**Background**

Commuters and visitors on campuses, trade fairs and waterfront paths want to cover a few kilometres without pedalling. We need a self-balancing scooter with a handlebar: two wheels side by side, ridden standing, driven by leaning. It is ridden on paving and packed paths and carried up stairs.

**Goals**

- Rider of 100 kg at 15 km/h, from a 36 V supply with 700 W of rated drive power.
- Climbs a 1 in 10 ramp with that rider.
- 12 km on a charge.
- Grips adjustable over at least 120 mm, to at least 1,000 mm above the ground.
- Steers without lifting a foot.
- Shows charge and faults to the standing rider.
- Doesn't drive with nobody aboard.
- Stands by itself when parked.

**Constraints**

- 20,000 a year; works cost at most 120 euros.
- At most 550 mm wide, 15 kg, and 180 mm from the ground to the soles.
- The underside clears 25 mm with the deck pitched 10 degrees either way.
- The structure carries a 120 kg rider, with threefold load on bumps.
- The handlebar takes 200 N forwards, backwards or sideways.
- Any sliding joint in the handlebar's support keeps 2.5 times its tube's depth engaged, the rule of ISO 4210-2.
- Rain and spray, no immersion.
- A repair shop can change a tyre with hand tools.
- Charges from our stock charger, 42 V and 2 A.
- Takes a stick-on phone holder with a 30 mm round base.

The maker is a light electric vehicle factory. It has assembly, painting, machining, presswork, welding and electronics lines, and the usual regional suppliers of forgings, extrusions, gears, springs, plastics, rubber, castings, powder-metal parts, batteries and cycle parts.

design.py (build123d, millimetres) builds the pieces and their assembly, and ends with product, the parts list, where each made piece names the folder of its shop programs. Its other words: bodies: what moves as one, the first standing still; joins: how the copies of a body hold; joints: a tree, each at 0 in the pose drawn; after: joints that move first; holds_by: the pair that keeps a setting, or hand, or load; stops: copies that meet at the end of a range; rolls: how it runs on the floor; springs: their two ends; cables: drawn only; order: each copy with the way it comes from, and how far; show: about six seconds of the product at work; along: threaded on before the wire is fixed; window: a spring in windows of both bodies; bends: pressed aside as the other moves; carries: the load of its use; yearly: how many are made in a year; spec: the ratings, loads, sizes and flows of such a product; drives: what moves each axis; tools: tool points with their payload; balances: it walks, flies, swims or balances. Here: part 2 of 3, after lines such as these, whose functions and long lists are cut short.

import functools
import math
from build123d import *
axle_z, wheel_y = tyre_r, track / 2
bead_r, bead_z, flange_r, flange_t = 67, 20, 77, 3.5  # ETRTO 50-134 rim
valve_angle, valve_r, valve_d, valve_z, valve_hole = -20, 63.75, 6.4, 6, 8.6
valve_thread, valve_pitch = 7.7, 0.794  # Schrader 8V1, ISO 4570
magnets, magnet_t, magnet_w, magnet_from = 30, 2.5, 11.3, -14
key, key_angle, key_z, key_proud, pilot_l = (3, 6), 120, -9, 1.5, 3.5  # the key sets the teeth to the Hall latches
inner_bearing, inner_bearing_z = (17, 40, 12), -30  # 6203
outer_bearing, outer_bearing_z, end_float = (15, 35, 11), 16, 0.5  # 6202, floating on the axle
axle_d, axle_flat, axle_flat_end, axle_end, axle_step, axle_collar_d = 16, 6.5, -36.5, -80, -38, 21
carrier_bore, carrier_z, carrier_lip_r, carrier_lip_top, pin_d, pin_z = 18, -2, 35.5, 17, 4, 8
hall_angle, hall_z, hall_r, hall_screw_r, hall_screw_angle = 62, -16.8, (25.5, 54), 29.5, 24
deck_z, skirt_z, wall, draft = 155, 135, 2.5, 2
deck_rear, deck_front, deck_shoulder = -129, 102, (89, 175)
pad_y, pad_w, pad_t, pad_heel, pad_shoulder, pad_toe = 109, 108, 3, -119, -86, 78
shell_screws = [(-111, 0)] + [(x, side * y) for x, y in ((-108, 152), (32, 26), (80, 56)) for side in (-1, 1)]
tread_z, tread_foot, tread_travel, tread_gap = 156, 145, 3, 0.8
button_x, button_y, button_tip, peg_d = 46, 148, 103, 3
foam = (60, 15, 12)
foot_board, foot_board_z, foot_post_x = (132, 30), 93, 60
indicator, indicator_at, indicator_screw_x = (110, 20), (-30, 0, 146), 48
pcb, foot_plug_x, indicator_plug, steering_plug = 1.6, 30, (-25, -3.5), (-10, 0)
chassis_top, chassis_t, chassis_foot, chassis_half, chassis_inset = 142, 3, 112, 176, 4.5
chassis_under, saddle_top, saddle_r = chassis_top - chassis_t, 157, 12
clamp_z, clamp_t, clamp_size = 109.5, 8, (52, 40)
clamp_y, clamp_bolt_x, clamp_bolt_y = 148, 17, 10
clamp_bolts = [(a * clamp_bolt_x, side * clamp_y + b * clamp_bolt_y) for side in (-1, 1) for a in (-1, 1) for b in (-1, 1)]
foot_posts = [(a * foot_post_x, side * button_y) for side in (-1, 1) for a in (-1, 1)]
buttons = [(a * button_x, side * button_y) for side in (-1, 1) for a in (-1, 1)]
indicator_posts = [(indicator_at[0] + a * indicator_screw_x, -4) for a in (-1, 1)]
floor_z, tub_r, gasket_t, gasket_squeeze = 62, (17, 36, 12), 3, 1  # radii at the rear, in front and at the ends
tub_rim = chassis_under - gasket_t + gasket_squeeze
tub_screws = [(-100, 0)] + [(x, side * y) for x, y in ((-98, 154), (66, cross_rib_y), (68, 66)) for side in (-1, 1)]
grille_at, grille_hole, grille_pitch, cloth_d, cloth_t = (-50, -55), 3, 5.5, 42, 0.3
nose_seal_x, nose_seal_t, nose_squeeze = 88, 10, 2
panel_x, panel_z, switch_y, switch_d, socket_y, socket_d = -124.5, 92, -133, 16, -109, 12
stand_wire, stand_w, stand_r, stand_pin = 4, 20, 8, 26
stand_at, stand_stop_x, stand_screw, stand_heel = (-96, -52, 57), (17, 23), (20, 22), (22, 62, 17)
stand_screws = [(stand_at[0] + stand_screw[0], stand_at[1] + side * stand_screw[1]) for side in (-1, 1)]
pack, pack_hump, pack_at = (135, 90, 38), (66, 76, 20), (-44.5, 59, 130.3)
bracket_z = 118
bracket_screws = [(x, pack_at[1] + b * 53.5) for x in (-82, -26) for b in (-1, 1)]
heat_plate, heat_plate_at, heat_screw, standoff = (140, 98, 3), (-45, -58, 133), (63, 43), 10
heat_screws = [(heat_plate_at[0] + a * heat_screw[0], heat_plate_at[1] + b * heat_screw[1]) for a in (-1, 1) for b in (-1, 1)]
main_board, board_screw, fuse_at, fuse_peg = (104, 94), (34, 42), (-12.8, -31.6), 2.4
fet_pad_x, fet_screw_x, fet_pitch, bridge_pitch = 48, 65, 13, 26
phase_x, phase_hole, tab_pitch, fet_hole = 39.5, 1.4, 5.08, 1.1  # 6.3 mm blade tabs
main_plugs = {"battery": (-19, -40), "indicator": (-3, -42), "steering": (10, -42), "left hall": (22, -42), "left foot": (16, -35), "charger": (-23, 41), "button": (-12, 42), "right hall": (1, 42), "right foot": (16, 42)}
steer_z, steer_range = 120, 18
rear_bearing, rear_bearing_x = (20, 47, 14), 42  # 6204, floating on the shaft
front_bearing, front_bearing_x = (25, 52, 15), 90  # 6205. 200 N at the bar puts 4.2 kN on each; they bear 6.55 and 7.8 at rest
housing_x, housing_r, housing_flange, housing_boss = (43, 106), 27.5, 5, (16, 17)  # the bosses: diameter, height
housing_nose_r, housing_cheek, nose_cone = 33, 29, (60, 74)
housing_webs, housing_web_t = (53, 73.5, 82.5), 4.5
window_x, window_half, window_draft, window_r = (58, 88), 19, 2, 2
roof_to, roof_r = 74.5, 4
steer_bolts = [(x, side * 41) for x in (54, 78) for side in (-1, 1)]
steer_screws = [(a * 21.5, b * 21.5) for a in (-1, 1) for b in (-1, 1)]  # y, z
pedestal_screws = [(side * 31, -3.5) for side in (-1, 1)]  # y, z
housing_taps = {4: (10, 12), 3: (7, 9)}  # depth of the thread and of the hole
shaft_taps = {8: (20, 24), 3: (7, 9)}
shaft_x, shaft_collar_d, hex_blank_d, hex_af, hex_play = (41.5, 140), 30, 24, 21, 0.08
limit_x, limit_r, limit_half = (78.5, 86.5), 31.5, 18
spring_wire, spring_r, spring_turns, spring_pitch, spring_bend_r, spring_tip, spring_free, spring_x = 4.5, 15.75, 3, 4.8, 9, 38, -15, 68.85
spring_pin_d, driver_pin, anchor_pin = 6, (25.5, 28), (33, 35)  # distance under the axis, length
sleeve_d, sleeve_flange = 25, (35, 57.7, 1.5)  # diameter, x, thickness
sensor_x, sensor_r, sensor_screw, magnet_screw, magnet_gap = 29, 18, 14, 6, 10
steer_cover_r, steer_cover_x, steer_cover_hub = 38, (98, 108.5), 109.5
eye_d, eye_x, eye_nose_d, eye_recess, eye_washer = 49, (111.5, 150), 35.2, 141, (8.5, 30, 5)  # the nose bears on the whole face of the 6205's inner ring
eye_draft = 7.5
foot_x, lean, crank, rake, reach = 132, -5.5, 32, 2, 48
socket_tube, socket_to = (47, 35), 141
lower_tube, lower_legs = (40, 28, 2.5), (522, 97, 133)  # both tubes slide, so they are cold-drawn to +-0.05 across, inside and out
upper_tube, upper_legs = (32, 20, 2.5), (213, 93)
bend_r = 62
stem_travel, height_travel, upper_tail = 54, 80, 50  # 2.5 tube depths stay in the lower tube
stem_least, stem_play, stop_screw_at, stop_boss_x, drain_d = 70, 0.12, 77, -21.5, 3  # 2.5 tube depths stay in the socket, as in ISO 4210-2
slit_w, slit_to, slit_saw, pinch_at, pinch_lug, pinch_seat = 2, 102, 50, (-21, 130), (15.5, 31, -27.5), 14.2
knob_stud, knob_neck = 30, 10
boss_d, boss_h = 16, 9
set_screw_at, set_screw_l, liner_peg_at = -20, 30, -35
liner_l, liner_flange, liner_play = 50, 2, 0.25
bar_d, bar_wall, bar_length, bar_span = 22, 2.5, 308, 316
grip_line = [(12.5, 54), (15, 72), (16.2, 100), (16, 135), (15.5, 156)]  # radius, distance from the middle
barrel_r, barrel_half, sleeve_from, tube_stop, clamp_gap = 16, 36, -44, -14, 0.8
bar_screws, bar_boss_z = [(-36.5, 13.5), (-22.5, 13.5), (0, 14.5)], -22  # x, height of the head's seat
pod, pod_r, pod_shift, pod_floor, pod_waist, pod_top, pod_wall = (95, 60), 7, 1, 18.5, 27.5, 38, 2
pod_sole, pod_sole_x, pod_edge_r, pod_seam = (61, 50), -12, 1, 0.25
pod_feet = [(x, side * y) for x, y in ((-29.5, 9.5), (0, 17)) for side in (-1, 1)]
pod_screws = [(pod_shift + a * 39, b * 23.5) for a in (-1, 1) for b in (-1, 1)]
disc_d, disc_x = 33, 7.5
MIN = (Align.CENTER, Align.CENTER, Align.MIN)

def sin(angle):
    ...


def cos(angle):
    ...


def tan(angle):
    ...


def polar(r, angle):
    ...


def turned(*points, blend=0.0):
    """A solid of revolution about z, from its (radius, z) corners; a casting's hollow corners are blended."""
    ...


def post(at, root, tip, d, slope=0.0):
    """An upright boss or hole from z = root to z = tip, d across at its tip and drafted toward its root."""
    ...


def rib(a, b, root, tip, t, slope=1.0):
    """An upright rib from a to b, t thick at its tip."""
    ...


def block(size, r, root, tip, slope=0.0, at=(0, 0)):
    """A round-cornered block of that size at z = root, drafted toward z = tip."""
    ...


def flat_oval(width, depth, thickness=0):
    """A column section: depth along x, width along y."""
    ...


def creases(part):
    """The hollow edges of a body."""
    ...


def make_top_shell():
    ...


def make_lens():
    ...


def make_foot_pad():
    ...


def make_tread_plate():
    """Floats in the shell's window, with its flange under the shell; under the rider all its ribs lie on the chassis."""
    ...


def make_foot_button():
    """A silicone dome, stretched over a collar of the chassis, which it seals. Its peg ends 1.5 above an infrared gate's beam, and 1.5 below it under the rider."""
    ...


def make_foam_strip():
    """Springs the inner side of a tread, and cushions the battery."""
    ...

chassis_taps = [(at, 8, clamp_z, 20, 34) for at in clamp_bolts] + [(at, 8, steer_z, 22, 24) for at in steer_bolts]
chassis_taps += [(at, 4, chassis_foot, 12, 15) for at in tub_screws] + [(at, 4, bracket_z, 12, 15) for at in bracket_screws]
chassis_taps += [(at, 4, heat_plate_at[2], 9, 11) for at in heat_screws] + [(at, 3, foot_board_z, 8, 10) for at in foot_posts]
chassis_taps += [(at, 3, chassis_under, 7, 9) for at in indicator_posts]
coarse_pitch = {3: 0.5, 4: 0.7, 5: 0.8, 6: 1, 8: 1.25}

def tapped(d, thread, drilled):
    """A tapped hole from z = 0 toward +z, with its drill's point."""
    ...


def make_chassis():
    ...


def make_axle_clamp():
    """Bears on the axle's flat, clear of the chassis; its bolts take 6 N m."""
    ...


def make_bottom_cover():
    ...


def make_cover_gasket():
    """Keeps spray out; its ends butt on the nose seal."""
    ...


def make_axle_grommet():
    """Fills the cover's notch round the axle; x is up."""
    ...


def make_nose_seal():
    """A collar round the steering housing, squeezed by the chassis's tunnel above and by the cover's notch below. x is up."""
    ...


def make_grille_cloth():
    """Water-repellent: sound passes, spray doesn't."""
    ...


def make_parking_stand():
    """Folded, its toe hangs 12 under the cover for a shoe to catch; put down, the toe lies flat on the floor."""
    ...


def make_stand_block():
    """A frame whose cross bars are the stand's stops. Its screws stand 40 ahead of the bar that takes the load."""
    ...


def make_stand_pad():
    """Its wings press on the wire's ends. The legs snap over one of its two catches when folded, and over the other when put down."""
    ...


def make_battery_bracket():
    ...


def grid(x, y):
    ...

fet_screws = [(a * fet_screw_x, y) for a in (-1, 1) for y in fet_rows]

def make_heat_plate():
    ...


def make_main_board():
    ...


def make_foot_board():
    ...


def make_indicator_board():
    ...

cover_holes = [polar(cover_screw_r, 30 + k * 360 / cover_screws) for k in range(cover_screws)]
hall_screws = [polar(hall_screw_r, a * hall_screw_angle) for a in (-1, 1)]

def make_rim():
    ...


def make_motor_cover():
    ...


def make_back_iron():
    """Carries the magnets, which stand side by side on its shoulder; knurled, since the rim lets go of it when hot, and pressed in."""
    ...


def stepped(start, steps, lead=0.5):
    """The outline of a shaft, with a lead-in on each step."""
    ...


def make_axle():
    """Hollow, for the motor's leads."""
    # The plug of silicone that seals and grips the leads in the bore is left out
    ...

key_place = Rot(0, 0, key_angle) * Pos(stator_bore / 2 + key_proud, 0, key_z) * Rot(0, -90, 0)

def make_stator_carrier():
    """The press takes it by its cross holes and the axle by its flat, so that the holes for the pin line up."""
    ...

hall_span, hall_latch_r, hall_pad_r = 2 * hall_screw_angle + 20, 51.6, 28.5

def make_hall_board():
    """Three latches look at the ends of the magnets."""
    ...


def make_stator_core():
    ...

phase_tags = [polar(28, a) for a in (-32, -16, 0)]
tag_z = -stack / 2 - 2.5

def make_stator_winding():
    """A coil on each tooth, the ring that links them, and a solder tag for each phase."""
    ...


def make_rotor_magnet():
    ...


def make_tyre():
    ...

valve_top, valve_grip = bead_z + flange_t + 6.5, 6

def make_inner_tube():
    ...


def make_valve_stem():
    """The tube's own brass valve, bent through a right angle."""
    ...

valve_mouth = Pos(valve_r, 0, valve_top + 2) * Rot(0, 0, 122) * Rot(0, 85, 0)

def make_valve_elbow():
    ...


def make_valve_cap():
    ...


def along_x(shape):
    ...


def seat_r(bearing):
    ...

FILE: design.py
rear_shoulder, front_face = rear_bearing_x + rear_bearing[2], front_bearing_x + front_bearing[2]
anchor_x = limit_x[0] - 0.5 - anchor_pin[1]


def housing_rooms():
    """What the two slides form: the front seat with the spring's room, the rear seat, and the anchor pin's hole."""
    fore, aft, step, (rear, front) = front_bearing[1] / 2, rear_bearing[1] / 2, front_bearing_x + 0.4, housing_x
    anchor_core = post((anchor_pin[0], 0), rear, window_x[0], spring_pin_d - 1.5, 1.7)
    return [along_x(turned((0, rear_shoulder - 0.4), (aft - 2.7, rear_shoulder - 0.4), (aft - 2.6, window_x[0]), (aft - 1.1, window_x[0]), (fore - 2.8, step), (fore - 0.8, step), (fore - 0.3, front + 0.5), (0, front + 0.5))),
            along_x(turned((0, rear), (aft - 0.3, rear), (aft - 0.75, rear_shoulder - 0.4), (0, rear_shoulder - 0.4))), along_x(anchor_core)]


def housing_bolt_holes():
    return [post(at, -housing_boss[1] - 0.5, 0.5, 8.5, 2) for at in steer_bolts]


@functools.cache
def housing_casting():
    """Open below for the spring, and above for the limit ring only. The windows' walls are the ring's stops, and the nose and the roof tie them together."""
    rear, front, neck = housing_x[0], housing_x[1] + 0.5, nose_seal_x
    with BuildPart() as housing:
        add(along_x(turned((0, rear), (housing_r, rear), (housing_r, nose_cone[0]), (housing_nose_r, nose_cone[1]), (housing_nose_r, front), (0, front))))
        add([block((neck - 1 - rear, 10), 1, root, tip, -2, ((neck - 1 + rear) / 2, side * (housing_cheek + 5))) for root, tip in ((0, 20), (-housing_flange, -20)) for side in (-1, 1)], mode=Mode.SUBTRACT)
        add([post(at, 0, -housing_boss[1], housing_boss[0] - 1.2, 2) for at in steer_bolts])
        add([rib((x, side * (window_half + 1)), (x, side * steer_bolts[-1][1]), 0, -housing_boss[1], housing_web_t, 2) for x in housing_webs for side in (-1, 1)])
        add(block((40, 100), 6, 0, -housing_flange, 2, ((steer_bolts[0][0] + steer_bolts[-1][0]) / 2, 0)))
        with BuildSketch(Plane.YZ.offset(rear)):
            Trapezoid(72, -2 * pedestal_screws[0][1], 88, rotation=180, align=(Align.CENTER, Align.MIN))
        extrude(amount=steer_bolts[0][0] - rear)
        with BuildPart():  # lugs for the cover
            with BuildSketch(Plane.YZ.offset(front)) as lugs:
                reach_out = steer_screws[-1][0] + 4.1
                for turn in (0, 180):
                    Trapezoid(2 * reach_out + 1.6, reach_out, 88, rotation=turn, align=(Align.CENTER, Align.MIN))
                fillet(lugs.vertices().filter_by(lambda v: abs(v.Y) > 1), 4.1)
            extrude(amount=neck + nose_seal_t - front)
            for a in (-1, 1):
                split(bisect_by=Plane((neck + nose_seal_t, 0, 0), z_dir=(cos(2), 0, a * sin(2))))
        with BuildPart():  # keel for the anchor pin
            with BuildSketch(Plane.YZ.offset(rear)) as keel:
                Trapezoid(15.5, anchor_pin[0] + 6.3, 88, rotation=180, align=(Align.CENTER, Align.MIN))
                fillet(keel.vertices().group_by(Axis.Y)[0], 6.3)
            extrude(amount=window_x[0] - rear)
        add(block((window_x[1] - window_x[0], 2 * window_half), window_r, 0, -45, -window_draft, (sum(window_x) / 2, 0)), mode=Mode.SUBTRACT)
        with BuildSketch() as upper_window:
            with Locations((roof_to, 0)):
                Rectangle(window_x[1] - roof_to, 2 * window_half, align=(Align.MIN, Align.CENTER))
            fillet(upper_window.vertices().group_by(Axis.X)[0], roof_r)
            fillet(upper_window.vertices().group_by(Axis.X)[-1], window_r)
        extrude(amount=45, taper=-window_draft, mode=Mode.SUBTRACT)
        add(housing_rooms() + housing_bolt_holes(), mode=Mode.SUBTRACT)
    return housing.part


def make_steering_housing():
    fore, aft, (rear, front) = seat_r(front_bearing), seat_r(rear_bearing), housing_x
    with BuildPart() as housing:
        add(housing_casting())
        add(along_x(turned((0, front_bearing_x), (fore, front_bearing_x), (fore, front - 0.5), (fore + 0.5, front), (60, front), (60, front + 2), (0, front + 2))), mode=Mode.SUBTRACT)
        add(along_x(turned((0, rear), (aft + 0.5, rear), (aft, rear + 0.5), (aft, rear_shoulder), (0, rear_shoulder))), mode=Mode.SUBTRACT)
        add([Pos(front, y, z) * Rot(0, -90, 0) * tapped(4, *housing_taps[4]) for y, z in steer_screws], mode=Mode.SUBTRACT)
        add([Pos(rear, y, z) * along_x(tapped(3, *housing_taps[3])) for y, z in pedestal_screws], mode=Mode.SUBTRACT)
        add(along_x(post((anchor_pin[0], 0), rear, window_x[0], spring_pin_d - 0.02)), mode=Mode.SUBTRACT)
    return housing.part


# From here to the steering board, z runs forward along the steering axis and x up
shaft_steps = [(rear_bearing[0] - 0.02, limit_x[0]), (hex_blank_d, limit_x[1]), (shaft_collar_d, front_bearing_x), (front_bearing[0] + 0.01, front_face - 0.5), (hex_blank_d, shaft_x[1])]
shaft_hexagons = [limit_x, (front_face - 0.5, shaft_x[1])]


def make_steering_shaft():
    """One hexagon carries the limit ring, the other the column: 200 N m at the stops."""
    rear, front = shaft_x
    with BuildPart() as shaft:
        add(turned((0, rear), *stepped(rear, shaft_steps), (0, front)))
        for start, end in shaft_hexagons:
            with BuildSketch(Plane.XY.offset(start)):
                Circle(shaft_collar_d)
                RegularPolygon((hex_af - hex_play) / 2, 6, major_radius=False, mode=Mode.SUBTRACT)
            extrude(amount=end - start, mode=Mode.SUBTRACT)
        add(Pos(0, 0, front) * Rot(180, 0, 0) * tapped(8, *shaft_taps[8]), mode=Mode.SUBTRACT)
        add([Pos(a * magnet_screw, 0, rear) * tapped(3, *shaft_taps[3]) for a in (-1, 1)], mode=Mode.SUBTRACT)
    return shaft.part


def make_spring_sleeve():
    """The arbor on which the centring spring winds up."""
    bore, r, (flange_d, seat, t) = rear_bearing[0] / 2 + 0.15, sleeve_d / 2, sleeve_flange
    rear, front = rear_shoulder + 0.2, limit_x[0]
    with BuildPart() as sleeve:
        add(turned((bore + 0.25, rear), (r + 0.1, rear), (r + 0.2, seat), (flange_d / 2, seat), (flange_d / 2 - 0.05, seat + t), (r + 0.2, seat + t), (r, front - 0.5), (r - 0.5, front), (bore, front)))
    return sleeve.part


spring_leg_y = (spring_pin_d + spring_wire) / 2
spring_short = math.degrees(math.asin((spring_bend_r - spring_leg_y) / (spring_r + spring_bend_r)))  # each end of the coil stops so far before the bottom
spring_wrap = 360 * spring_turns - 2 * spring_short
spring_knee = (spring_r + spring_bend_r) * cos(spring_short)
spring_ends = [spring_x + a * spring_pitch * spring_wrap / 720 for a in (-1, 1)]
spring_tips = [(-spring_tip, a * spring_leg_y, z) for a, z in zip((1, -1), spring_ends)]


def make_centring_spring():
    """Its crossed legs grip the driver pin and the anchor pin together, so either tilt winds it up: 3.6 N m at upright, 7.9 N m and 990 MPa at full tilt."""
    with BuildLine() as coil:
        Helix(spring_pitch, spring_ends[1] - spring_ends[0], spring_r, center=(0, 0, spring_ends[0]))
    helix = Rot(0, 0, 180 + spring_short) * coil.line.edge()
    with BuildPart() as spring:
        with BuildLine() as path:
            add(helix)
            for end, (x, y, z) in zip((0, 1), spring_tips):
                Line((x, y, z), (-spring_knee, y, z))
                TangentArc((-spring_knee, y, z), helix @ end, tangent=(1, 0, 0))
        with BuildSketch(Plane(spring_tips[0], z_dir=(1, 0, 0))):
            Circle(spring_wire / 2)
        sweep(path=path.wire())
    return spring.part


def make_limit_ring():
    """A lozenge whose flanks meet the walls of the housing's windows. Its round ends keep clear of their thin lips."""
    flank, off = steer_range - window_draft, window_half * cos(window_draft)
    with BuildPart() as ring:
        with BuildSketch() as shape:
            Polygon((off / sin(flank), 0), (0, off / cos(flank)), (-off / sin(flank), 0), (0, -off / cos(flank)), align=None)
            SlotOverall(2 * limit_r, 2 * limit_half, mode=Mode.INTERSECT)
            fillet(shape.vertices(), 1.5)
            RegularPolygon(hex_af / 2, 6, major_radius=False, mode=Mode.SUBTRACT)
            fillet(shape.face().inner_wires()[0].vertices(), 0.8)
            with Locations((-driver_pin[0], 0)):
                Circle(spring_pin_d / 2 + 0.03, mode=Mode.SUBTRACT)
        extrude(amount=limit_x[1] - limit_x[0])
    return ring.part


steer_cover_holes = [(z, -y) for y, z in steer_screws]
pedestal_holes = [(z, -y) for y, z in pedestal_screws]
seal, seal_bore, seal_groove_d, seal_groove = (32, 2), eye_nose_d + 0.3, 32.2, (106.2, 108.9)  # O-ring, greased


def make_steering_cover():
    """A cup over the housing's nose. Its spigot holds the front bearing; it takes no torque."""
    (rear, front), seat, r, hub = steer_cover_x, housing_x[1], steer_cover_r, steer_cover_hub
    bore, spigot, relief = seal_bore / 2, front_bearing[1] / 2 - 0.15, front_face + 0.6
    with BuildPart() as cover:
        add(turned((bore, relief), (bore + 0.1, hub - 0.4), (bore + 0.5, hub), (bore + 4, hub), (bore + 5, front), (r - 1.4, front), (r - 0.4, front - 1), (r, rear), (r - 1.8, rear), (r - 2.2, seat - 0.6), (r - 2.6, seat),
                   (spigot, seat), (spigot - 0.1, front_face), (spigot - 3.2, front_face), (spigot - 3.5, relief)))
        add([post(at, front + 0.1, seat - 0.1, 4.4, 2) for at in steer_cover_holes], mode=Mode.SUBTRACT)
        split(bisect_by=Plane.YZ.offset(0.13 - r))  # flat for the gate
    return cover.part


magnet_z, magnet_disc_d = shaft_x[0] - 6.5, 21


def make_magnet_bracket():
    """Two disc magnets face each other; the Hall element stands edge-on to their field, and reads 29 mT at full tilt."""
    face = shaft_x[0]
    with BuildPart() as bracket:
        add(post((0, 0), face, face - 2.5, magnet_disc_d))
        for a in (-1, 1):
            add(block((9, 5.6), 0.8, face - 2.5, magnet_z - 3, 1, (0, a * (magnet_gap / 2 + 1.5))))
            add(block((6.25, 3.25), 0.2, magnet_z - 3, magnet_z + 3, 0.7, (0, a * (magnet_gap / 2 + 1.5))), mode=Mode.SUBTRACT)
        add([post((a * magnet_screw, 0), face + 1, face - 3, 3.3) for a in (-1, 1)], mode=Mode.SUBTRACT)
    return bracket.part


sensor_screws = [(0, a * sensor_screw) for a in (-1, 1)]


def make_sensor_pedestal():
    """Pilots on the rear bearing's outer ring, and holds it in."""
    face, ring_r = housing_x[0], rear_bearing[1] / 2
    with BuildPart() as pedestal:
        add(post((0, 0), face, sensor_x, 2 * sensor_r - 0.4, 1))
        with BuildSketch(Plane.XY.offset(face)):
            with Locations((pedestal_holes[0][0], 0)):
                SlotCenterToCenter(2 * pedestal_holes[0][1], 8, rotation=90)
            Circle(ring_r + 1.8)
        extrude(amount=-2.5)
        add([post((0, 0), face, sensor_x, 2 * sensor_r - 4, 1), post((0, 0), face, rear_bearing_x, 2 * ring_r + 0.15)], mode=Mode.SUBTRACT)
        add([post(at, sensor_x, face - 2.5, 4.8, 1) for at in sensor_screws])
        add([post(at, sensor_x - 0.1, sensor_x + 6, 1.7, 0.5) for at in sensor_screws], mode=Mode.SUBTRACT)
        add([post(at, face + 1, face - 3, 3.3) for at in pedestal_holes], mode=Mode.SUBTRACT)
    return pedestal.part


def make_steering_board():
    with BuildPart() as board:
        Cylinder(sensor_r, pcb, align=MIN)
        with Locations(*sensor_screws):
            Hole(1.2)
    return board.part


# ---------------------------------------------------------------- Column and handlebar

eye_pilot_d, stem_end = hex_af - 0.5, socket_to - stem_least
socket_floor, socket_bore = stem_end - stem_travel, (lower_tube[0] + stem_play, lower_tube[1] + stem_play)
# In the socket and in both tubes z runs up the tube and x forward
on_axis = Rot(0, -lean, 0) * Location(Plane((-foot_x, 0, 0), x_dir=(0, 0, 1), z_dir=(1, 0, 0)))
pinch = Pos(pinch_at[0], -pinch_seat, pinch_at[1]) * Rot(90, 0, 0)
stop_seat = Pos(stop_boss_x, 0, stop_screw_at) * Rot(0, -90, 0)
drain = Pos(0, eye_d / 2, socket_floor + 1.8) * Rot(90, 0, 0)
socket_stock, socket_lead, slit_saw_x = 1.2, 0.8, 1 - socket_bore[1] / 2 - slit_saw / 2


def socket_core():
    """What the slide forms of the bore."""
    with BuildPart() as core:
        with BuildSketch(Plane((0, 0, socket_to), x_dir=(1, 0, 0), z_dir=(0, 0, -1))):
            add(flat_oval(*(size - 2 * socket_stock for size in socket_bore)))
        extrude(amount=socket_to - socket_floor - socket_stock, taper=1)
    return core.part


@functools.cache
def socket_casting():
    """Eye and socket are one heat-treated casting, with no weld where the column's moment is greatest."""
    r, (rear, front), slope = eye_d / 2, eye_x, tan(eye_draft)
    rear_r, front_r, rearward = r - (foot_x - rear) * slope, r - (front - foot_x) * slope, Rot(0, -90, 0)
    with BuildPart() as socket:
        add(on_axis * turned((0, rear - 6), (rear_r - 6 * slope, rear - 6), (r, foot_x), (front_r - 6 * slope, front + 6), (0, front + 6)))
        extrude(flat_oval(*socket_tube), amount=socket_to)
        add(Pos(0, 0, pinch_at[1]) * rearward * block(pinch_lug[:2], 5, 10, -pinch_lug[2], 2.5))
        add(Pos(0, 0, stop_screw_at) * rearward * post((0, 0), 15, -stop_boss_x, 10.5, 3))
        fillet(creases(socket.part), 2)
        add(on_axis * turned((0, rear), (r + 3, rear), (r + 3, rear - 7), (0, rear - 7)), mode=Mode.SUBTRACT)
        add(on_axis * turned((0, front), (front_r - 1.2, front), (front_r + 0.8, front - 2), (r + 3, front - 2), (r + 3, front + 7), (0, front + 7)), mode=Mode.SUBTRACT)
        add(on_axis * post((0, 0), rear, front_face - socket_stock, eye_nose_d + 2 * socket_stock, eye_draft))
        add([socket_core(), on_axis * post((0, 0), front, eye_recess, eye_washer[1] + 1, eye_draft)], mode=Mode.SUBTRACT)
    return socket.part


def make_column_socket():
    """Its mouth is a slit collar, which the knob draws shut on the tube's round sides."""
    nose, groove = eye_nose_d / 2, seal_groove_d / 2
    with BuildPart() as socket:
        add(socket_casting())
        add(on_axis * turned((0, front_face), (nose - 0.4, front_face), (nose, front_face + 0.4), (nose, seal_groove[0]), (groove, seal_groove[0]), (groove, seal_groove[1]), (nose, seal_groove[1]), (nose, eye_x[0]),
                             (nose + 3, eye_x[0]), (nose + 3, front_face - 2), (0, front_face - 2)), mode=Mode.SUBTRACT)
        with BuildSketch(Plane(on_axis).offset(front_face)):
            RegularPolygon(hex_af / 2, 6, major_radius=False)
        extrude(amount=eye_recess - front_face, mode=Mode.SUBTRACT)
        extrude(Pos(0, 0, socket_floor) * flat_oval(*socket_bore), amount=socket_to, mode=Mode.SUBTRACT)
        chamfer(socket.faces().sort_by(Axis.Z)[-1].inner_wires()[0].edges(), socket_lead)
        with BuildSketch(Plane.XZ):
            with Locations((slit_saw_x, socket_to)):
                SlotCenterToCenter(2 * (socket_to - slit_to), slit_saw, rotation=90)
        extrude(amount=slit_w / 2, both=True, mode=Mode.SUBTRACT)
        add(pinch * turned((0, 20), (6, 20), (6, 0), (3.3, 0), (3.3, -pinch_seat), (3, -pinch_seat), (3, -40), (0, -40)), mode=Mode.SUBTRACT)
        add([stop_seat * post((0, 0), 1, -12, 5), drain * post((0, 0), -1, 8, drain_d)], mode=Mode.SUBTRACT)
    return socket.part


def make_eye_washer():
    """Draws the eye and the front bearing against the shaft's collar; its screw takes 12 N m."""
    with BuildPart() as washer:
        Cylinder(eye_washer[1] / 2, eye_washer[2], align=MIN)
        Hole(eye_washer[0] / 2)
    return washer.part


def make_screw_boss():
    with BuildPart() as boss:
        add(turned((4, 0), (boss_d / 2, 0), (boss_d / 2, boss_h - 0.5), (boss_d / 2 - 0.5, boss_h), (4, boss_h)))
    return boss.part


def corners(start, legs):
    """The corners of a tube's centre line, from its legs' lengths and leans."""
    points = [Vector(start)]
    for length, angle in legs:
        points.append(points[-1] + Vector(sin(angle), 0, cos(angle)) * length)
    return points


def bent_tube(points, section):
    with BuildPart() as tube:
        with BuildLine() as path:
            FilletPolyline(*points, radius=bend_r)
        sweep(Pos(points[0]) * flat_oval(*section), path.line)
    return tube.part


lower_corners = corners((0, 0, 0), zip(lower_legs, (0, crank - lean, rake - lean)))
mouth = Pos(lower_corners[-1]) * Rot(0, rake - lean, 0)
upper_corners = corners((0, 0, 0), zip(upper_legs, (0, reach - rake)))
bar_place = Pos(upper_corners[-1]) * Rot(0, reach - rake - 90, 0)
upper_line = [(0, 0, -upper_tail), upper_corners[1], (bar_place * Pos(tube_stop - 0.5, 0, 0)).position]
slot_w = 8.6
stop_slot_w = 5.6
stop_slot = (stop_screw_at + (stop_slot_w - 5) / 2, stop_screw_at + stem_travel)
slot_ends = (set_screw_at + (slot_w - 8) / 2, set_screw_at + height_travel - (slot_w - 8) / 2)


def make_lower_tube():
    with BuildPart() as tube:
        add(bent_tube([(0, 0, stem_end), *lower_corners[1:]], lower_tube))
        with BuildSketch(Plane.YZ):  # the stop screw runs in this slot, so the tube can't be drawn out or put in back to front
            with Locations((0, sum(stop_slot) / 2)):
                SlotCenterToCenter(stop_slot[1] - stop_slot[0], stop_slot_w, rotation=90)
        extrude(amount=-15, mode=Mode.SUBTRACT)
        add(mouth * Pos(0, 0, set_screw_at) * along_x(post((0, 0), 0, 20, 8.5)), mode=Mode.SUBTRACT)
        add(mouth * Pos(0, 0, liner_peg_at) * along_x(post((0, 0), -20, 20, 4.2)), mode=Mode.SUBTRACT)
    return tube.part


def make_upper_tube():
    with BuildPart() as tube:
        add(bent_tube(upper_line, upper_tube))
        with BuildSketch(Plane.YZ):  # the set screw stops on the ends of this slot
            with Locations((0, sum(slot_ends) / 2)):
                SlotCenterToCenter(slot_ends[1] - slot_ends[0], slot_w, rotation=90)
        extrude(amount=15, mode=Mode.SUBTRACT)
        add([bar_place * post((x, 0), -15, 15, 5.5) for x, _ in bar_screws[:2]], mode=Mode.SUBTRACT)
    return tube.part


liner_gap = 1.6


def liner_bore():
    return along_x(extrude(flat_oval(upper_tube[0] + liner_play, upper_tube[1] + liner_play), amount=90, both=True, mode=Mode.PRIVATE))


def make_liner():
    """Half of the guide in the lower tube's mouth, pegged to its wall; x runs up the tube and z outward."""
    width, depth, t = lower_tube
    with BuildPart() as liner:
        add(along_x(extrude(flat_oval(width - 2 * t, depth - 2 * t), amount=-liner_l, mode=Mode.PRIVATE)))
        add(along_x(extrude(flat_oval(width, depth), amount=liner_flange, mode=Mode.PRIVATE)))
        add(post((liner_peg_at, 0), depth / 2 - t - 0.3, depth / 2 - 0.3, 4))
        add(liner_bore(), mode=Mode.SUBTRACT)
        add(post((set_screw_at, 0), 0, depth, 9), mode=Mode.SUBTRACT)
        split(bisect_by=Plane.XY.offset(liner_gap))
    return liner.part


def make_crossbar():
    with BuildPart() as bar:
        Cylinder(bar_d / 2, bar_length, rotation=(90, 0, 0))
        Cylinder(bar_d / 2 - bar_wall, bar_span, rotation=(90, 0, 0), mode=Mode.SUBTRACT)
        Hole(2.75)
    return bar.part


def make_grip():
    bore, end = bar_d / 2 - 0.5, bar_span / 2
    with BuildPart() as grip:
        with BuildSketch(Plane.XZ):
            with BuildLine():
                side = Spline(*grip_line)
                TangentArc(side @ 1, (grip_line[-1][0] - 2, end), tangent=side % 1)
                Polyline((grip_line[-1][0] - 2, end), (0, end), (0, bar_length / 2), (bore, bar_length / 2), (bore, grip_line[0][1]), side @ 0)
            make_face()
        revolve(axis=Axis.Z)
    return grip.part


def clamp_seats(side):
    """Room for the crossbar and for the tube's end. In the clamp and the pod x runs up the tube, y along the bar."""
    with BuildPart() as pocket:
        add(Pos(tube_stop + 1, 0, 0) * along_x(extrude(flat_oval(*upper_tube[:2]), amount=-120, mode=Mode.PRIVATE)))
        split(bisect_by=Plane((tube_stop + 0.2, 0, 0), z_dir=(-cos(3), 0, -side * sin(3))))
    return [pocket.part, Rot(90, 0, 0) * post((0, 0), -100, 100, bar_d)]


def clamp_half(side):
    with BuildPart() as half:
        with BuildSketch():
            with BuildLine():
                for a in (-1, 1):
                    TangentArc((barrel_r, a * (barrel_half - 10)), (bar_d / 2 + 1.6, a * (barrel_half - 0.2)), tangent=(0, a))
                    Polyline((bar_d / 2 + 1.6, a * (barrel_half - 0.2)), (bar_d / 2 - 1, a * barrel_half), (0, a * barrel_half), (0, 0))
                Line((barrel_r, 10 - barrel_half), (barrel_r, barrel_half - 10))
            make_face()
        revolve(axis=Axis.Y)
        add(along_x(extrude(flat_oval(upper_tube[0] + 7, upper_tube[1] + 7), amount=sleeve_from, mode=Mode.PRIVATE)))
        split(bisect_by=Plane((sleeve_from, 0, 0), z_dir=(cos(3), 0, -side * sin(3))))
        split(bisect_by=Plane((0, 0, side * clamp_gap / 2), z_dir=(0, 0, side)))
    return half.part


@functools.cache
def bar_clamp_casting():
    with BuildPart() as clamp:
        add(clamp_half(-1))
        add([post((x, 0), -9, bar_boss_z, 9.5, 2) for x, _ in bar_screws])
        add(clamp_seats(-1), mode=Mode.SUBTRACT)
        add([post((x, 0), bar_boss_z - 0.1, -8, 2.9, 2) for x, _ in bar_screws], mode=Mode.SUBTRACT)
    return clamp.part


def make_bar_clamp():
    with BuildPart() as clamp:
        add(bar_clamp_casting())
        add([post((x, 0), bar_boss_z - 1, -8, 5) for x, _ in bar_screws], mode=Mode.SUBTRACT)
    return clamp.part


def cap_holes():
    return [post((x, 0), 8, z + 0.01, 5.4, 2) for x, z in bar_screws] + [post(at, pod_floor + 0.01, 8, 2.2, 1.5) for at in pod_feet]


def make_clamp_cap():
    with BuildPart() as cap:
        add(clamp_half(1))
        add([post(at, 9, pod_floor, 6.5, 2) for at in pod_feet])
        add([post((x, 0), 20, z, 10.4, 3) for x, z in bar_screws[2:]], mode=Mode.SUBTRACT)
        add(clamp_seats(1) + cap_holes(), mode=Mode.SUBTRACT)
    return cap.part


pod_screw_z, pod_under = 29, pod_top - pod_wall


def pod_body(inset):
    """A shallow box on a sole that slopes up toward the front."""
    with BuildPart() as body:
        for z, size, x, less in ((pod_floor + inset, pod_sole, pod_sole_x, 0), (pod_waist + inset, pod, pod_shift, 0.5), (pod_top, pod, pod_shift, 0)):
            with BuildSketch(Plane.XY.offset(z)):
                with Locations((x, 0)):
                    RectangleRounded(size[0] - less - 2 * inset, size[1] - less - 2 * inset, pod_r - inset)
        loft(ruled=True)
    return body.part


def pod_holes():
    return [post(at, pod_screw_z - 0.1, pod_screw_z + 1.6, 2.5) for at in pod_screws] + [post(at, pod_floor - 0.1, pod_floor + 3.3, 3.2) for at in pod_feet]


def make_pod_base():
    with BuildPart() as base:
        add(pod_body(0))
        fillet(base.edges().group_by(Axis.Z)[-1], pod_edge_r)
        add(pod_body(pod_wall), mode=Mode.SUBTRACT)
        with BuildPart() as seats:
            add([post(at, pod_floor, pod_screw_z + 1.5, 9.4, 1) for at in pod_screws])
            add(pod_body(pod_wall / 2), mode=Mode.INTERSECT)
        add([post(at, pod_floor + 1, pod_floor + 3.2, 6, 1) for at in pod_feet])
        add([post(at, pod_floor - 1, pod_screw_z, 4.7, 1) for at in pod_screws] + pod_holes(), mode=Mode.SUBTRACT)
    return base.part


def make_pod_lid():
    """A panel, let in flush with the base's rim."""
    inset = pod_wall + pod_seam
    with BuildPart() as lid:
        add(block((pod[0] - 2 * inset, pod[1] - 2 * inset), pod_r - inset, pod_under, pod_top, 3, (pod_shift, 0)))
        chamfer(lid.edges().group_by(Axis.Z)[-1], 0.4)
        add([post(at, pod_top - 1, pod_screw_z + 1.5, 4.6, 1) for at in pod_screws])
        add([post(at, pod_screw_z + 1, pod_under, 1.7, 0.5) for at in pod_screws], mode=Mode.SUBTRACT)
    return lid.part


def make_pod_disc():
    """Adhesive pad for a phone holder."""
    with BuildPart() as disc:
        Cylinder(disc_d / 2, 1, align=MIN)
    return disc.part


# ---------------------------------------------------------------- Bought parts


def screw(d, length, head_d, head_h, key=0, domed=True):
    """Hexagon socket if a key is given, else a cross recess."""
    with BuildPart() as body:
        with BuildSketch(Plane.XZ):
            with BuildLine():
                shoulder = (head_d / 2, head_h * (0.85 if not domed else 0.2 if key else 0.45))
                top = (head_d * (0.45 if not domed else 0.25 if key else 0.3), head_h)
                Polyline(top, (0, head_h), (0, -length), (0.38 * d, -length), (d / 2, 0.12 * d - length), (d / 2, 0), (head_d / 2, 0), shoulder)
                SagittaArc(shoulder, top, -0.05 * d * domed - 0.01)
            make_face()
        revolve(axis=Axis.Z)
        with BuildSketch(Plane.XY.offset(head_h)):
            if key:
                RegularPolygon(key / 2, 6, major_radius=False)
            else:
                Rectangle(0.5 * head_d, 0.12 * head_d)
                Rectangle(0.12 * head_d, 0.5 * head_d)
        extrude(amount=-0.55 * head_h, mode=Mode.SUBTRACT)
    return body.part


def make_set_screw(d=8, length=set_screw_l):
    with BuildPart() as body:
        add(turned((0, 0), (d / 2, 0), (d / 2, 0.6 - length), (d / 2 - 0.6, -length), (0, -length)))
        with BuildSketch():
            RegularPolygon(d / 4, 6, major_radius=False)
        extrude(amount=-3.9, mode=Mode.SUBTRACT)
    return body.part


def ring(bore, outside, width):
    return turned((bore / 2, 0), (outside / 2, 0), (outside / 2, width), (bore / 2, width))


def bearing_rings(bore, outside, width):
    inner = bore + 0.32 * (outside - bore)
    shield, land = inner / 2 + 0.1, outside / 2 - 0.16 * (outside - bore)
    return ring(bore, inner, width), turned((shield, 0.3), (land, 0.3), (land, 0), (outside / 2, 0), (outside / 2, width), (land, width), (land, width - 0.3), (shield, width - 0.3))


def make_battery_pack():
    """Twenty 18650 cells, with the protection board in the hump; z runs down from its top."""
    with BuildPart() as body:
        add(block(pack[:2], 6, 0, pack[2]))
        fillet(body.edges().filter_by(Plane.XY), 5)
        add(block(pack_hump[:2], 6, pack[2] - 1, pack[2] + pack_hump[2], 4))
    return body.part


def make_mosfet():
    """TO-220 full pack, lying on z = 0 about its screw hole, with its legs bent up through the board."""
    reach_in, rise = fet_screw_x - fet_pad_x, standoff - heat_plate[2] + pcb + 0.8
    with BuildPart() as body:
        with Locations((3.3, 0)):
            Box(15.8, 10, 2.7, align=(Align.MAX, Align.CENTER, Align.MIN))
        with Locations((-3.5, 0)):
            Box(9, 10, 4.6, align=(Align.MAX, Align.CENTER, Align.MIN))
        Hole(1.6)
        for y in (-2.54, 0, 2.54):
            with Locations((-reach_in - 0.25, y, 2.4)):
                Box(6, 0.8, 0.5, align=(Align.MIN, Align.CENTER, Align.MIN))
                Box(0.5, 0.8, rise - 2.4, align=(Align.MIN, Align.CENTER, Align.MIN))
    return body.part


def make_power_button():
    with BuildPart() as body:
        add(turned((0, 1.2), (6, 1.2), (6, 1.8), (8.4, 1.8), (9, 1), (9, 0), (switch_d / 2, 0), (switch_d / 2, -12), (6.5, -12), (6.5, -18), (0, -18)))
    return body.part


def make_charge_socket():
    with BuildPart() as body:
        add(turned((0, -6), (4.5, -6), (4.5, 2), (7.5, 2), (7.5, 0), (socket_d / 2, 0), (socket_d / 2, -11), (4.5, -11), (4.5, -15), (0, -15)))
    return body.part


def make_socket_cap():
    with BuildPart() as body:
        add(turned((0, 4), (7, 4), (8, 3), (8, 2), (4.6, 2), (4.6, -2.5), (3, -2.5), (3, 2), (0, 2)))
    return body.part


def panel_nut(d, across_flats):
    with BuildPart() as body:
        with BuildSketch():
            RegularPolygon(across_flats / 2, 6, major_radius=False)
            Circle(d / 2, mode=Mode.SUBTRACT)
        extrude(amount=3)
    return body.part


def make_height_knob():
    with BuildPart() as knob:
        add(turned((0, -knob_stud), (2.4, -knob_stud), (3, 0.6 - knob_stud), (3, 0), (5.6, 0), (5.6, knob_neck), (8, knob_neck), (12, knob_neck + 1.5), (12.5, knob_neck + 2.5), (12.5, knob_neck + 7.5), (11, knob_neck + 9), (0, knob_neck + 9)))
        with PolarLocations(14.5, 6):
            Cylinder(4.5, 20, align=MIN, mode=Mode.SUBTRACT)
    return knob.part


def o_ring(bore, cord):
    with BuildPart() as body:
        Torus((bore + cord) / 2, cord / 2)
    return body.part


def dowel(d, length):
    return turned((0, 0), *stepped(0, [(d, length)], d / 10), (0, length))


# ---------------------------------------------------------------- Places

SIDES = (-1, 1)  # right, left
FLIP = Rot(180, 0, 0)


def wheel_place(side):
    return Location(Plane((0, side * wheel_y, axle_z), x_dir=(0, 0, 1), z_dir=(0, side, 0)))


stators = [wheel_place(side) for side in SIDES]
rotors = [place * Rot(0, 0, valve_angle) for place in stators]
halls = [place * Rot(0, 0, hall_angle) * Pos(0, 0, hall_z - pcb) for place in stators]
steer = Location(Plane((0, 0, steer_z), x_dir=(0, 0, 1), z_dir=(1, 0, 0)))
foot = Pos(foot_x, 0, steer_z) * Rot(0, lean, 0)
top = foot * mouth
bar = top * bar_place
plate = Pos(heat_plate_at) * FLIP
knob = foot * pinch
set_screw = top * Pos(lower_tube[1] / 2, 0, set_screw_at) * Rot(0, 90, 0)
switch, socket = (Pos(panel_x, y, panel_z) * Rot(0, -90, 0) for y in (switch_y, socket_y))
stand = Pos(stand_at)
panel_t = wall + (chassis_inset + 0.1 + deck_rear - panel_x) + (tub_rim - panel_z) * tan(draft)


def at(place, *point):
    return list((place * Pos(*point)).position)


def way(place, *direction):
    return list(Vector(at(place, *direction)) - place.position)


if __name__ == "__main__":
    rim, motor_cover, back_iron, axle, carrier = make_rim(), make_motor_cover(), make_back_iron(), make_axle(), make_stator_carrier()
    core, winding, magnet, hall_board = make_stator_core(), make_stator_winding(), make_rotor_magnet(), make_hall_board()
    tyre, inner_tube, valve_stem, elbow, valve_cap = make_tyre(), make_inner_tube(), make_valve_stem(), make_valve_elbow(), make_valve_cap()
    pad, tread, button, strip, foot_pcb, axle_clamp = make_foot_pad(), make_tread_plate(), make_foot_button(), make_foam_strip(), make_foot_board(), make_axle_clamp()
    liner, grip, mosfet, grommet = make_liner(), make_grip(), make_mosfet(), make_axle_grommet()
    inboard, outboard, front_rings, rear_rings = (bearing_rings(*size) for size in (inner_bearing, outer_bearing, front_bearing, rear_bearing))
    m8_bolt, m8_long, m8_button, m5_button = screw(8, 35, 13, 8, 6, False), screw(8, 25, 14, 4.4, 5), screw(8, 20, 14, 4.4, 5), screw(5, 35, 9.5, 2.75, 3)

    m4_button, m3_button, m4_pan, m3_pan, m3_short = screw(4, 10, 7.6, 2.2, 2.5), screw(3, 12, 5.7, 1.65, 2), screw(4, 12, 8, 3.1), screw(3, 8, 5.6, 2.4), screw(3, 6, 5.6, 2.4)
    shell_screw, pod_screw, hall_screw, small_screw = screw(3.5, 13, 6.6, 2.9), screw(2.9, 9.5, 5.5, 2.41), screw(2.9, 6.5, 5.5, 2.41), screw(2.2, 6.5, 4.2, 1.83)
    spring_pin, disc_magnet, board_post = post((0, 0), -14, 14, pin_d), post((0, 0), 0, 3, 6), ring(3, 4.2, standoff)
    stator_key, valve_seal = dowel(*key), o_ring(6, 1.5)
    assembly = Compound(children=[
        make_chassis(),  # Chassis-1
        make_top_shell(),  # Top shell-1
        make_lens(),  # Lens-1
        *[Pos(*p, chassis_under) * FLIP * shell_screw for p in shell_screws],  # Shell screw
        *[Pos(0, side * pad_y, tread_z) * pad for side in SIDES],  # Foot pad
        *[Pos(0, side * pad_y) * tread for side in SIDES],  # Tread plate
        *[Pos(*p) * button for p in buttons],  # Foot button
        *[Pos(0, side * (2 * pad_y - button_y), chassis_top) * strip for side in SIDES],  # Foam strip
        *[Pos(pack_at[0], pack_at[1] + side * 20, chassis_under - foam[2]) * strip for side in SIDES],  # Foam strip
        *[Pos(0, side * button_y, foot_board_z - pcb) * foot_pcb for side in SIDES],  # Foot board
        Pos(indicator_at) * make_indicator_board(),  # Indicator board-1
        *[Pos(*p, foot_board_z - pcb) * FLIP * m3_pan for p in foot_posts],  # Board screw
        *[Pos(*p, indicator_at[2] + pcb) * m3_pan for p in indicator_posts],  # Board screw
        *[plate * Pos(*p, standoff + pcb) * m3_pan for p in grid(*board_screw)],  # Board screw
        plate * make_heat_plate(),  # Heat plate-1
        *[plate * Pos(*p) * board_post for p in grid(*board_screw)],  # Standoff
        plate * Pos(0, 0, standoff) * make_main_board(),  # Main board-1
        *[plate * Pos(x, y, heat_plate[2]) * Rot(0, 0, 180 * (x < 0)) * mosfet for x, y in fet_screws],  # MOSFET
        *[plate * Pos(*p, heat_plate[2] + 2.7) * m3_short for p in fet_screws],  # MOSFET screw
        *[Pos(*p, heat_plate_at[2] - heat_plate[2]) * FLIP * m4_pan for p in heat_screws],  # Plate screw
        Pos(pack_at) * FLIP * make_battery_pack(),  # Battery pack-1
        make_battery_bracket(),  # Battery bracket-1
        *[Pos(*p, bracket_z - 3) * FLIP * m4_pan for p in bracket_screws],  # Bracket screw
        Pos(0, 0, chassis_under - gasket_t) * make_cover_gasket(),  # Cover gasket-1
        make_bottom_cover(),  # Bottom cover-1
        *[Pos(*p, chassis_foot - wall) * FLIP * m4_pan for p in tub_screws],  # Bottom screw
        Pos(*grille_at, floor_z + wall) * make_grille_cloth(),  # Grille cloth-1
        *[place * Pos(0, 0, axle_flat_end) * grommet for place in stators],  # Axle grommet
        steer * Pos(0, 0, nose_seal_x) * make_nose_seal(),  # Nose seal-1
        stand * make_parking_stand(),  # Parking stand-1
        stand * make_stand_block(),  # Stand block-1
        stand * make_stand_pad(),  # Stand pad-1
        *[Pos(*p, stand_at[2] + stand_wire / 2) * FLIP * shell_screw for p in stand_screws],  # Stand screw
        switch * make_power_button(),  # Power button-1
        switch * Pos(0, 0, -panel_t - 3.35) * panel_nut(switch_d, 19),  # Button nut-1
        socket * make_charge_socket(),  # Charge socket-1
        socket * Pos(0, 0, -panel_t - 3.3) * panel_nut(socket_d, 15),  # Socket nut-1
        socket * make_socket_cap(),  # Socket cap-1
        *[Pos(0, side * clamp_y, axle_z - axle_flat - clamp_t) * axle_clamp for side in SIDES],  # Axle clamp
        *[Pos(*p, axle_z - axle_flat - clamp_t) * FLIP * m8_long for p in clamp_bolts],  # Clamp bolt
        *[place * axle for place in stators],  # Axle
        *[place * carrier for place in stators],  # Stator carrier
        *[place * Pos(0, 0, pin_z) * Rot(90, 0, 0) * spring_pin for place in stators],  # Spring pin
        *[place * key_place * stator_key for place in stators],  # Stator key
        *[place * core for place in stators],  # Stator core
        *[place * winding for place in stators],  # Stator winding
        *[place * hall_board for place in halls],  # Hall board
        *[place * Pos(*p) * FLIP * hall_screw for place in halls for p in hall_screws],  # Hall screw
        *[place * Pos(0, 0, inner_bearing_z) * inboard[0] for place in stators],  # Inboard bearing inner ring
        *[place * Pos(0, 0, inner_bearing_z) * inboard[1] for place in stators],  # Inboard bearing outer ring
        *[place * Pos(0, 0, outer_bearing_z) * outboard[0] for place in stators],  # Outboard bearing inner ring
        *[place * Pos(0, 0, outer_bearing_z) * outboard[1] for place in stators],  # Outboard bearing outer ring
        *[place * rim for place in rotors],  # Rim
        *[place * back_iron for place in rotors],  # Back iron
        *[place * Rot(0, 0, k * 360 / magnets) * magnet for place in rotors for k in range(magnets)],  # Rotor magnet
        *[place * motor_cover for place in rotors],  # Motor cover
        *[place * Pos(*p, bead_z + flange_t) * m3_button for place in rotors for p in cover_holes],  # Motor screw
        *[place * tyre for place in rotors],  # Tyre
        *[place * inner_tube for place in rotors],  # Inner tube
        *[place * valve_stem for place in rotors],  # Valve stem
        *[place * Pos(valve_r, 0, bead_z + flange_t / 2) * valve_seal for place in rotors],  # Valve seal
        *[place * elbow for place in rotors],  # Valve elbow
        *[place * valve_mouth * valve_cap for place in rotors],  # Valve cap
        Pos(0, 0, steer_z) * make_steering_housing(),  # Steering housing-1
        *[Pos(*p, steer_z - housing_boss[1]) * FLIP * m8_bolt for p in steer_bolts],  # Steering bolt
        steer * make_steering_shaft(),  # Steering shaft-1
        steer * make_spring_sleeve(),  # Spring sleeve-1
        steer * make_centring_spring(),  # Centring spring-1
        steer * Pos(-driver_pin[0], 0, limit_x[1] - driver_pin[1]) * dowel(spring_pin_d, driver_pin[1]),  # Driver pin-1
        steer * Pos(-anchor_pin[0], 0, anchor_x) * dowel(spring_pin_d, anchor_pin[1]),  # Anchor pin-1
        steer * Pos(0, 0, front_bearing_x) * front_rings[0],  # Steering bearing inner ring-1
        steer * Pos(0, 0, front_bearing_x) * front_rings[1],  # Steering bearing outer ring-1
        steer * Pos(0, 0, rear_bearing_x) * rear_rings[0],  # Rear bearing inner ring-1
        steer * Pos(0, 0, rear_bearing_x) * rear_rings[1],  # Rear bearing outer ring-1
        steer * Pos(0, 0, limit_x[0]) * make_limit_ring(),  # Limit ring-1
        steer * make_steering_cover(),  # Steering cover-1
        *[steer * Pos(*p, steer_cover_x[1]) * m4_button for p in steer_cover_holes],  # Steering cover screw
        steer * make_magnet_bracket(),  # Magnet bracket-1
        *[steer * Pos(0, a * magnet_gap / 2, magnet_z) * Rot(-a * 90, 0, 0) * disc_magnet for a in SIDES],  # Sensor magnet
        *[steer * Pos(a * magnet_screw, 0, shaft_x[0] - 2.5) * FLIP * m3_pan for a in SIDES],  # Magnet screw
        steer * make_sensor_pedestal(),  # Sensor pedestal-1
        *[steer * Pos(*p, housing_x[0] - 2.5) * FLIP * m3_pan for p in pedestal_holes],  # Pedestal screw
        steer * Pos(0, 0, sensor_x - pcb) * make_steering_board(),  # Steering board-1
        *[steer * Pos(*p, sensor_x - pcb) * FLIP * small_screw for p in sensor_screws],  # Sensor screw
        foot * make_column_socket(),  # Column socket-1
        steer * Pos(0, 0, sum(seal_groove) / 2) * o_ring(*seal),  # Steering seal-1
        steer * Pos(0, 0, eye_recess) * make_eye_washer(),  # Eye washer-1
        steer * Pos(0, 0, eye_recess + eye_washer[2]) * m8_button,  # Eye screw-1
        foot * stop_seat * screw(5, 10, 9.5, 2.75, 3),  # Stop screw-1
        set_screw * make_screw_boss(),  # Screw boss-1
        knob * make_height_knob(),  # Height knob-1
        foot * make_lower_tube(),  # Lower tube-1
        *[top * Location(Plane(x_dir=(0, 0, 1), z_dir=(a, 0, 0), origin=(0, 0, 0))) * liner for a in SIDES],  # Liner
        set_screw * Pos(0, 0, set_screw_l - lower_tube[1] / 2 - upper_tube[1] / 2 + upper_tube[2]) * make_set_screw(),  # Set screw-1
        top * make_upper_tube(),  # Upper tube-1
        bar * make_bar_clamp(),  # Bar clamp-1
        bar * make_clamp_cap(),  # Clamp cap-1
        *[bar * Pos(x, 0, z) * m5_button for x, z in bar_screws],  # Bar screw
        bar * make_crossbar(),  # Crossbar-1
        *[bar * Rot(-side * 90, 0, 0) * grip for side in SIDES],  # Grip
        bar * make_pod_base(),  # Pod base-1
        *[bar * Pos(*p, pod_floor + 3.2) * pod_screw for p in pod_feet],  # Pod screw
        bar * make_pod_lid(),  # Pod lid-1
        *[bar * Pos(*p, pod_screw_z) * FLIP * small_screw for p in pod_screws],  # Lid screw
        bar * Pos(disc_x, 0, pod_top) * make_pod_disc(),  # Pod disc-1
    ])


# ---------------------------------------------------------------- Product


def copies(name, first, last=None):
    return [f"{name}-{k}" for k in range(first, (last or first) + 1)]


def made(name, material, finish, **more):
    return {name: {"folder": name.lower().replace(" ", "_"), "material": material, "finish": finish, **more}}


def thread(d, start, end, male=False, pitch=None):
    return {"male": male, "d": d, "pitch": pitch or coarse_pitch[d], "from": list(start), "to": list(end)}


def lead(d, finish, *points):
    """A wire on the deck through these corners, each rounded to 3.2 diameters."""
    points = [Vector(p) for p in points]
    runs = [(b - a).normalized() for a, b in zip(points, points[1:])]
    through = [(points[0], runs[0])]
    for corner, before, after in zip(points[1:], runs, runs[1:]):
        cut = 3.2 * d * tan(before.get_angle(after) / 2)
        through += [(corner - before * cut, before), (corner + after * cut, after)]
    through.append((points[-1], runs[-1]))
    return {"d": d, "finish": finish, "through": [["deck", [round(v, 2) for v in p], [round(v, 3) for v in run]] for p, run in through]}


def on_board(x, y, height):
    return at(plate, x, y, standoff + pcb + height)


def up_to(spot, z, height=5):
    """The last two corners of a wire that comes up to the main board from height z."""
    end = on_board(*spot, height)
    return (end[0], end[1], z), end


def motor_leads(side):
    """Three phases and the Hall cable: from the stator, through the axle, to the main board."""
    place, leads = wheel_place(side), []
    lanes = [(1.5, -1.5, "yellow"), (-1.5, -1.5, "green"), (-1.5, 1.5, "blue"), (1.5, 1.5, "black")]
    for k, (x, y, colour) in enumerate(lanes):
        turn_z, low = -12 - x * 1.3, 86 + x * 1.3 + (side < 0) * 4
        if k < 3:
            tag = phase_tags[k]
            inside = [(*tag, tag_z + 0.8), (18, y + (tag[1] - y) * 0.15, turn_z)]
            spot = (side * phase_x, (k - 1) * side * bridge_pitch)
        else:
            inside = [(*polar(hall_pad_r, hall_angle), hall_z + 1.2), (22, y, turn_z)]
            spot = main_plugs["left hall" if side > 0 else "right hall"]
        down = at(place, x, y, axle_end - 12 - x * 1.3)
        corners = [at(place, *p) for p in inside] + [at(place, x, y, turn_z), down, (down[0], down[1], low)]
        if side > 0:
            corners.append((down[0], 8, low))
        leads.append(lead(2.2 if k < 3 else 2.4, colour + " plastic", *corners, *up_to(spot, low, 5 if k == 3 else 8)))
    return leads


def pair(d, points, plug, pitch, height=5):
    """A red and a black wire, side by side."""
    return [lead(d, colour, *[Vector(p) + shift for p in points], *up_to((main_plugs[plug][0] + a * pitch / 2, main_plugs[plug][1]), points[-1][2] + shift.Z, height))
            for a, colour in ((-1, "red plastic"), (1, "black plastic")) for shift in [Vector(a * pitch / 2, 0, 0) if plug == "battery" else Vector(0, 0, -a * 1.5)]]


UP, DOWN, FORWARD, BACK = [0, 0, 1], [0, 0, -1], [1, 0, 0], [-1, 0, 0]


def put(names, direction=None, travel=None, **more):
    return {"put": [names] if isinstance(names, str) else names, **({"from": list(direction), "travel": travel} if direction else {}), **more}


def group(name, *steps):
    return {"group": name, "steps": list(steps)}


def bearing(name, k):
    return [f"{name} bearing inner ring-{k}", f"{name} bearing outer ring-{k}"]


def wheel_steps(k, side):
    out, inward = [0, side, 0], [0, -side, 0]
    return [
        group(f"stator {k}", put(f"Axle-{k}"), put(f"Stator carrier-{k}", out, 50), put(f"Spring pin-{k}", FORWARD, 55), put(f"Stator key-{k}", way(stators[k - 1] * key_place, 0, 0, -1), 15),
              put([f"Stator core-{k}", f"Stator winding-{k}"], inward, 100), put(f"Hall board-{k}", inward, 70), put(copies("Hall screw", 2 * k - 1, 2 * k), inward, 70)),
        group(f"motor cover {k}", put(f"Motor cover-{k}"), put(bearing("Outboard", k), inward, 20)),
        group(f"wheel {k}", put(f"Rim-{k}"), put(bearing("Inboard", k), out, 60), put(f"Back iron-{k}", out, 50), *[put(copies("Rotor magnet", magnets * (k - 1) + 1, magnets * k)[first::2], out, 45) for first in (0, 1)],
              put(f"@stator {k}", out, 110), put([f"Tyre-{k}", f"Inner tube-{k}", f"Valve stem-{k}"], out, 60), put(f"@motor cover {k}", out, 25), put(copies("Motor screw", 6 * k - 5, 6 * k), out, 25),
              put(f"Valve seal-{k}", out, 15), put(f"Valve elbow-{k}", out, 15), put(f"Valve cap-{k}", way(rotors[k - 1] * valve_mouth, 0, 0, 1), 12), put(f"Axle grommet-{k}", inward, 50))]


def wheel_body(k):
    return ([f"{name}-{k}" for name in ("Rim", "Back iron", "Motor cover", "Tyre", "Inner tube", "Valve stem", "Valve seal", "Valve elbow", "Valve cap", "Inboard bearing outer ring", "Outboard bearing outer ring")]
            + copies("Rotor magnet", magnets * (k - 1) + 1, magnets * k) + copies("Motor screw", 6 * k - 5, 6 * k))


def wheel_joins(k):
    pressed = [("Stator carrier", "Axle"), ("Spring pin", "Axle"), ("Stator key", "Stator carrier"), ("Stator core", "Stator carrier"), ("Back iron", "Rim"), ("Inboard bearing inner ring", "Axle"),
               ("Inboard bearing outer ring", "Rim"), ("Outboard bearing outer ring", "Motor cover"), ("Axle grommet", "Axle"),
               ("Tyre", "Rim")]  # the air presses the tyre's beads against the flanges
    return ([[f"{a}-{k}", f"{b}-{k}", "press"] for a, b in pressed] + [[name, f"Back iron-{k}", "glue"] for name in copies("Rotor magnet", magnets * (k - 1) + 1, magnets * k)]
            + [[f"Axle-{k}", f"Axle clamp-{k}", "clamp"], [f"Foot pad-{k}", f"Tread plate-{k}", "glue"], [f"Grip-{k}", "Crossbar-1", "press"]])


stator_unit = "wound stator 108 x 24 with keyway, 27 slots, 0.5 ohm between phases, for a 36 V 350 W brushless hub motor"
tyre_unit = "pneumatic tyre 50-134 with inner tube and 90 degree Schrader valve"
bar_up, bar_down, tube_up, top_up = way(bar, 0, 0, 1), way(bar, 0, 0, -1), way(foot, 0, 0, 1), way(top, 0, 0, 1)
hump_side = (pack_at[0] - 17.5, pack_at[1] - pack_hump[1] / 2 + 0.8, 83)

product = {
    "name": "Self-balancing scooter with handlebar",
    "yearly": 20000,
    "pieces": {
        **made("Top shell", "PC-ABS", "#1024a8 paint"),
        **made("Lens", "PC", "#15171c plastic"),
        **made("Foot pad", "rubber EPDM", "black rubber"),
        **made("Tread plate", "PA6-GF30", "black plastic"),
        **made("Foot button", "silicone", "light grey plastic"),
        **made("Foam strip", "foam", "dark grey plastic"),
        **made("Chassis", "aluminium A380", "aluminium", threads=[thread(d, (*p, z), (*p, z + depth)) for p, d, z, depth, _ in chassis_taps]),
        **made("Axle clamp", "structural steel S355", "zinc steel"),
        **made("Bottom cover", "ABS V0", "black plastic"),
        **made("Cover gasket", "foam", "dark grey plastic"),
        **made("Axle grommet", "rubber EPDM", "black rubber"),
        **made("Nose seal", "foam", "dark grey plastic"),
        **made("Grille cloth", "fabric", "black plastic"),
        **made("Parking stand", "spring steel", "black paint"),
        **made("Stand block", "aluminium A380", "black paint"),
        **made("Stand pad", "rubber EPDM", "black rubber"),
        **made("Battery bracket", "PA6-GF30", "black plastic"),
        **made("Heat plate", "aluminium 5052-H32", "aluminium"),
        **made("Main board", "FR4", "green plastic"),
        **made("Foot board", "FR4", "green plastic"),
        **made("Indicator board", "FR4", "green plastic"),
        **made("Hall board", "FR4", "green plastic"),
        **made("Steering board", "FR4", "green plastic"),
        **made("Rim", "aluminium A380", "aluminium"),
        **made("Motor cover", "aluminium A380", "aluminium"),
        **made("Back iron", "mild steel S235", "zinc steel"),
        **made("Axle", "alloy steel 42CrMo4", "blackened steel"),
        **made("Stator carrier", "aluminium A380", "aluminium"),
        **made("Steering housing", "aluminium A380", "aluminium"),
        **made("Steering shaft", "alloy steel 42CrMo4", "blackened steel"),
        **made("Spring sleeve", "acetal (POM)", "black plastic"),
        **made("Centring spring", "spring steel", "blackened steel"),
        **made("Limit ring", "sintered steel", "blackened steel"),
        **made("Steering cover", "aluminium A380", "black paint"),
        **made("Magnet bracket", "PA6-GF30", "black plastic"),
        **made("Sensor pedestal", "PA6-GF30", "black plastic"),
        **made("Eye washer", "structural steel S355", "black paint"),
        **made("Column socket", "aluminium A356", "black paint", threads=[thread(6, at(pinch, 0, 0, -pinch_seat - slit_w / 2), at(pinch, 0, 0, -2 * pinch_seat - 0.5))]),
        **made("Screw boss", "aluminium 6061-T6", "black anodised"),
        **made("Lower tube", "aluminium 6061-T6", "black anodised"),
        **made("Upper tube", "aluminium 6061-T6", "black paint"),
        **made("Liner", "acetal (POM)", "black plastic"),
        **made("Bar clamp", "aluminium A380", "black paint"),
        **made("Clamp cap", "aluminium A380", "black paint"),
        **made("Crossbar", "aluminium 6061-T6", "aluminium"),
        **made("Grip", "rubber EPDM", "black rubber"),
        **made("Pod base", "ABS", "black plastic"),
        **made("Pod lid", "ABS", "black plastic"),
        **made("Pod disc", "foam", "#eadfae plastic"),
        "Stator core": {"bought": stator_unit, "finish": "steel", "material": "electrical steel M400-50A", "grams": 690},
        "Stator winding": {"bought": stator_unit, "finish": "copper", "material": "copper", "grams": 290},
        "Rotor magnet": {"bought": "neodymium arc magnet N38H 26 x 11.3 x 2.5", "finish": "nickel", "grams": 5.5},
        "Tyre": {"bought": tyre_unit, "finish": "black rubber", "material": "rubber NR", "grams": 370},
        "Inner tube": {"bought": tyre_unit, "finish": "black rubber", "material": "rubber NR", "grams": 85},
        "Valve stem": {"bought": tyre_unit, "finish": "brass", "material": "brass C360", "grams": 6, "threads": [thread(valve_thread, (valve_r, 0, valve_top), (valve_r, 0, valve_top - valve_grip), True, valve_pitch)]},
        "Valve seal": {"bought": "ORING 6x1.5"},
        "Valve elbow": {"bought": "angled Schrader valve extension, 8V1", "finish": "brass", "material": "brass C360", "grams": 9,
                        "threads": [thread(valve_thread, (valve_r, 0, valve_top - valve_grip), (valve_r, 0, valve_top), False, valve_pitch), thread(valve_thread, at(valve_mouth, 0, 0, 22), at(valve_mouth, 0, 0, 16), True, valve_pitch)]},
        "Valve cap": {"bought": "Schrader valve cap, 8V1", "finish": "black plastic", "material": "PP", "grams": 0.5, "threads": [thread(valve_thread, (0, 0, 16), (0, 0, 22), False, valve_pitch)]},
        **{f"{name} bearing {side} ring": {"bought": f"BEARING {number}"} for name, number in (("Inboard", 6203), ("Outboard", 6202), ("Steering", 6205), ("Rear", 6204)) for side in ("inner", "outer")},  # 2RS
        "Stator key": {"bought": f"ISO2338 {key[0]}x{key[1]}"},
        **{name: {"bought": f"ISO2338 {spring_pin_d}x{length}"} for name, (_, length) in (("Driver pin", driver_pin), ("Anchor pin", anchor_pin))},
        "Spring pin": {"bought": "spring pin ISO 8752 4 x 28", "finish": "blackened steel", "material": "spring steel", "grams": 2},
        "Steering seal": {"bought": f"ORING {seal[0]}x{seal[1]}"},
        "Sensor magnet": {"bought": "MAGNET 6x3"},
        "Battery pack": {"bought": "lithium-ion battery pack 10S2P of 20 A power cells, 36 V 4.4 Ah 158 Wh, 30 A and 45 A for 10 s, with protection board that trips at 60 A, thermistor and XT60 lead", "finish": "#2a6fd0 plastic", "grams": 1000},
        "MOSFET": {"bought": "N-channel MOSFET 75 V 50 A, TO-220 full pack", "finish": "black plastic", "grams": 2},
        "Standoff": {"bought": f"STANDOFF M3x{standoff}"},
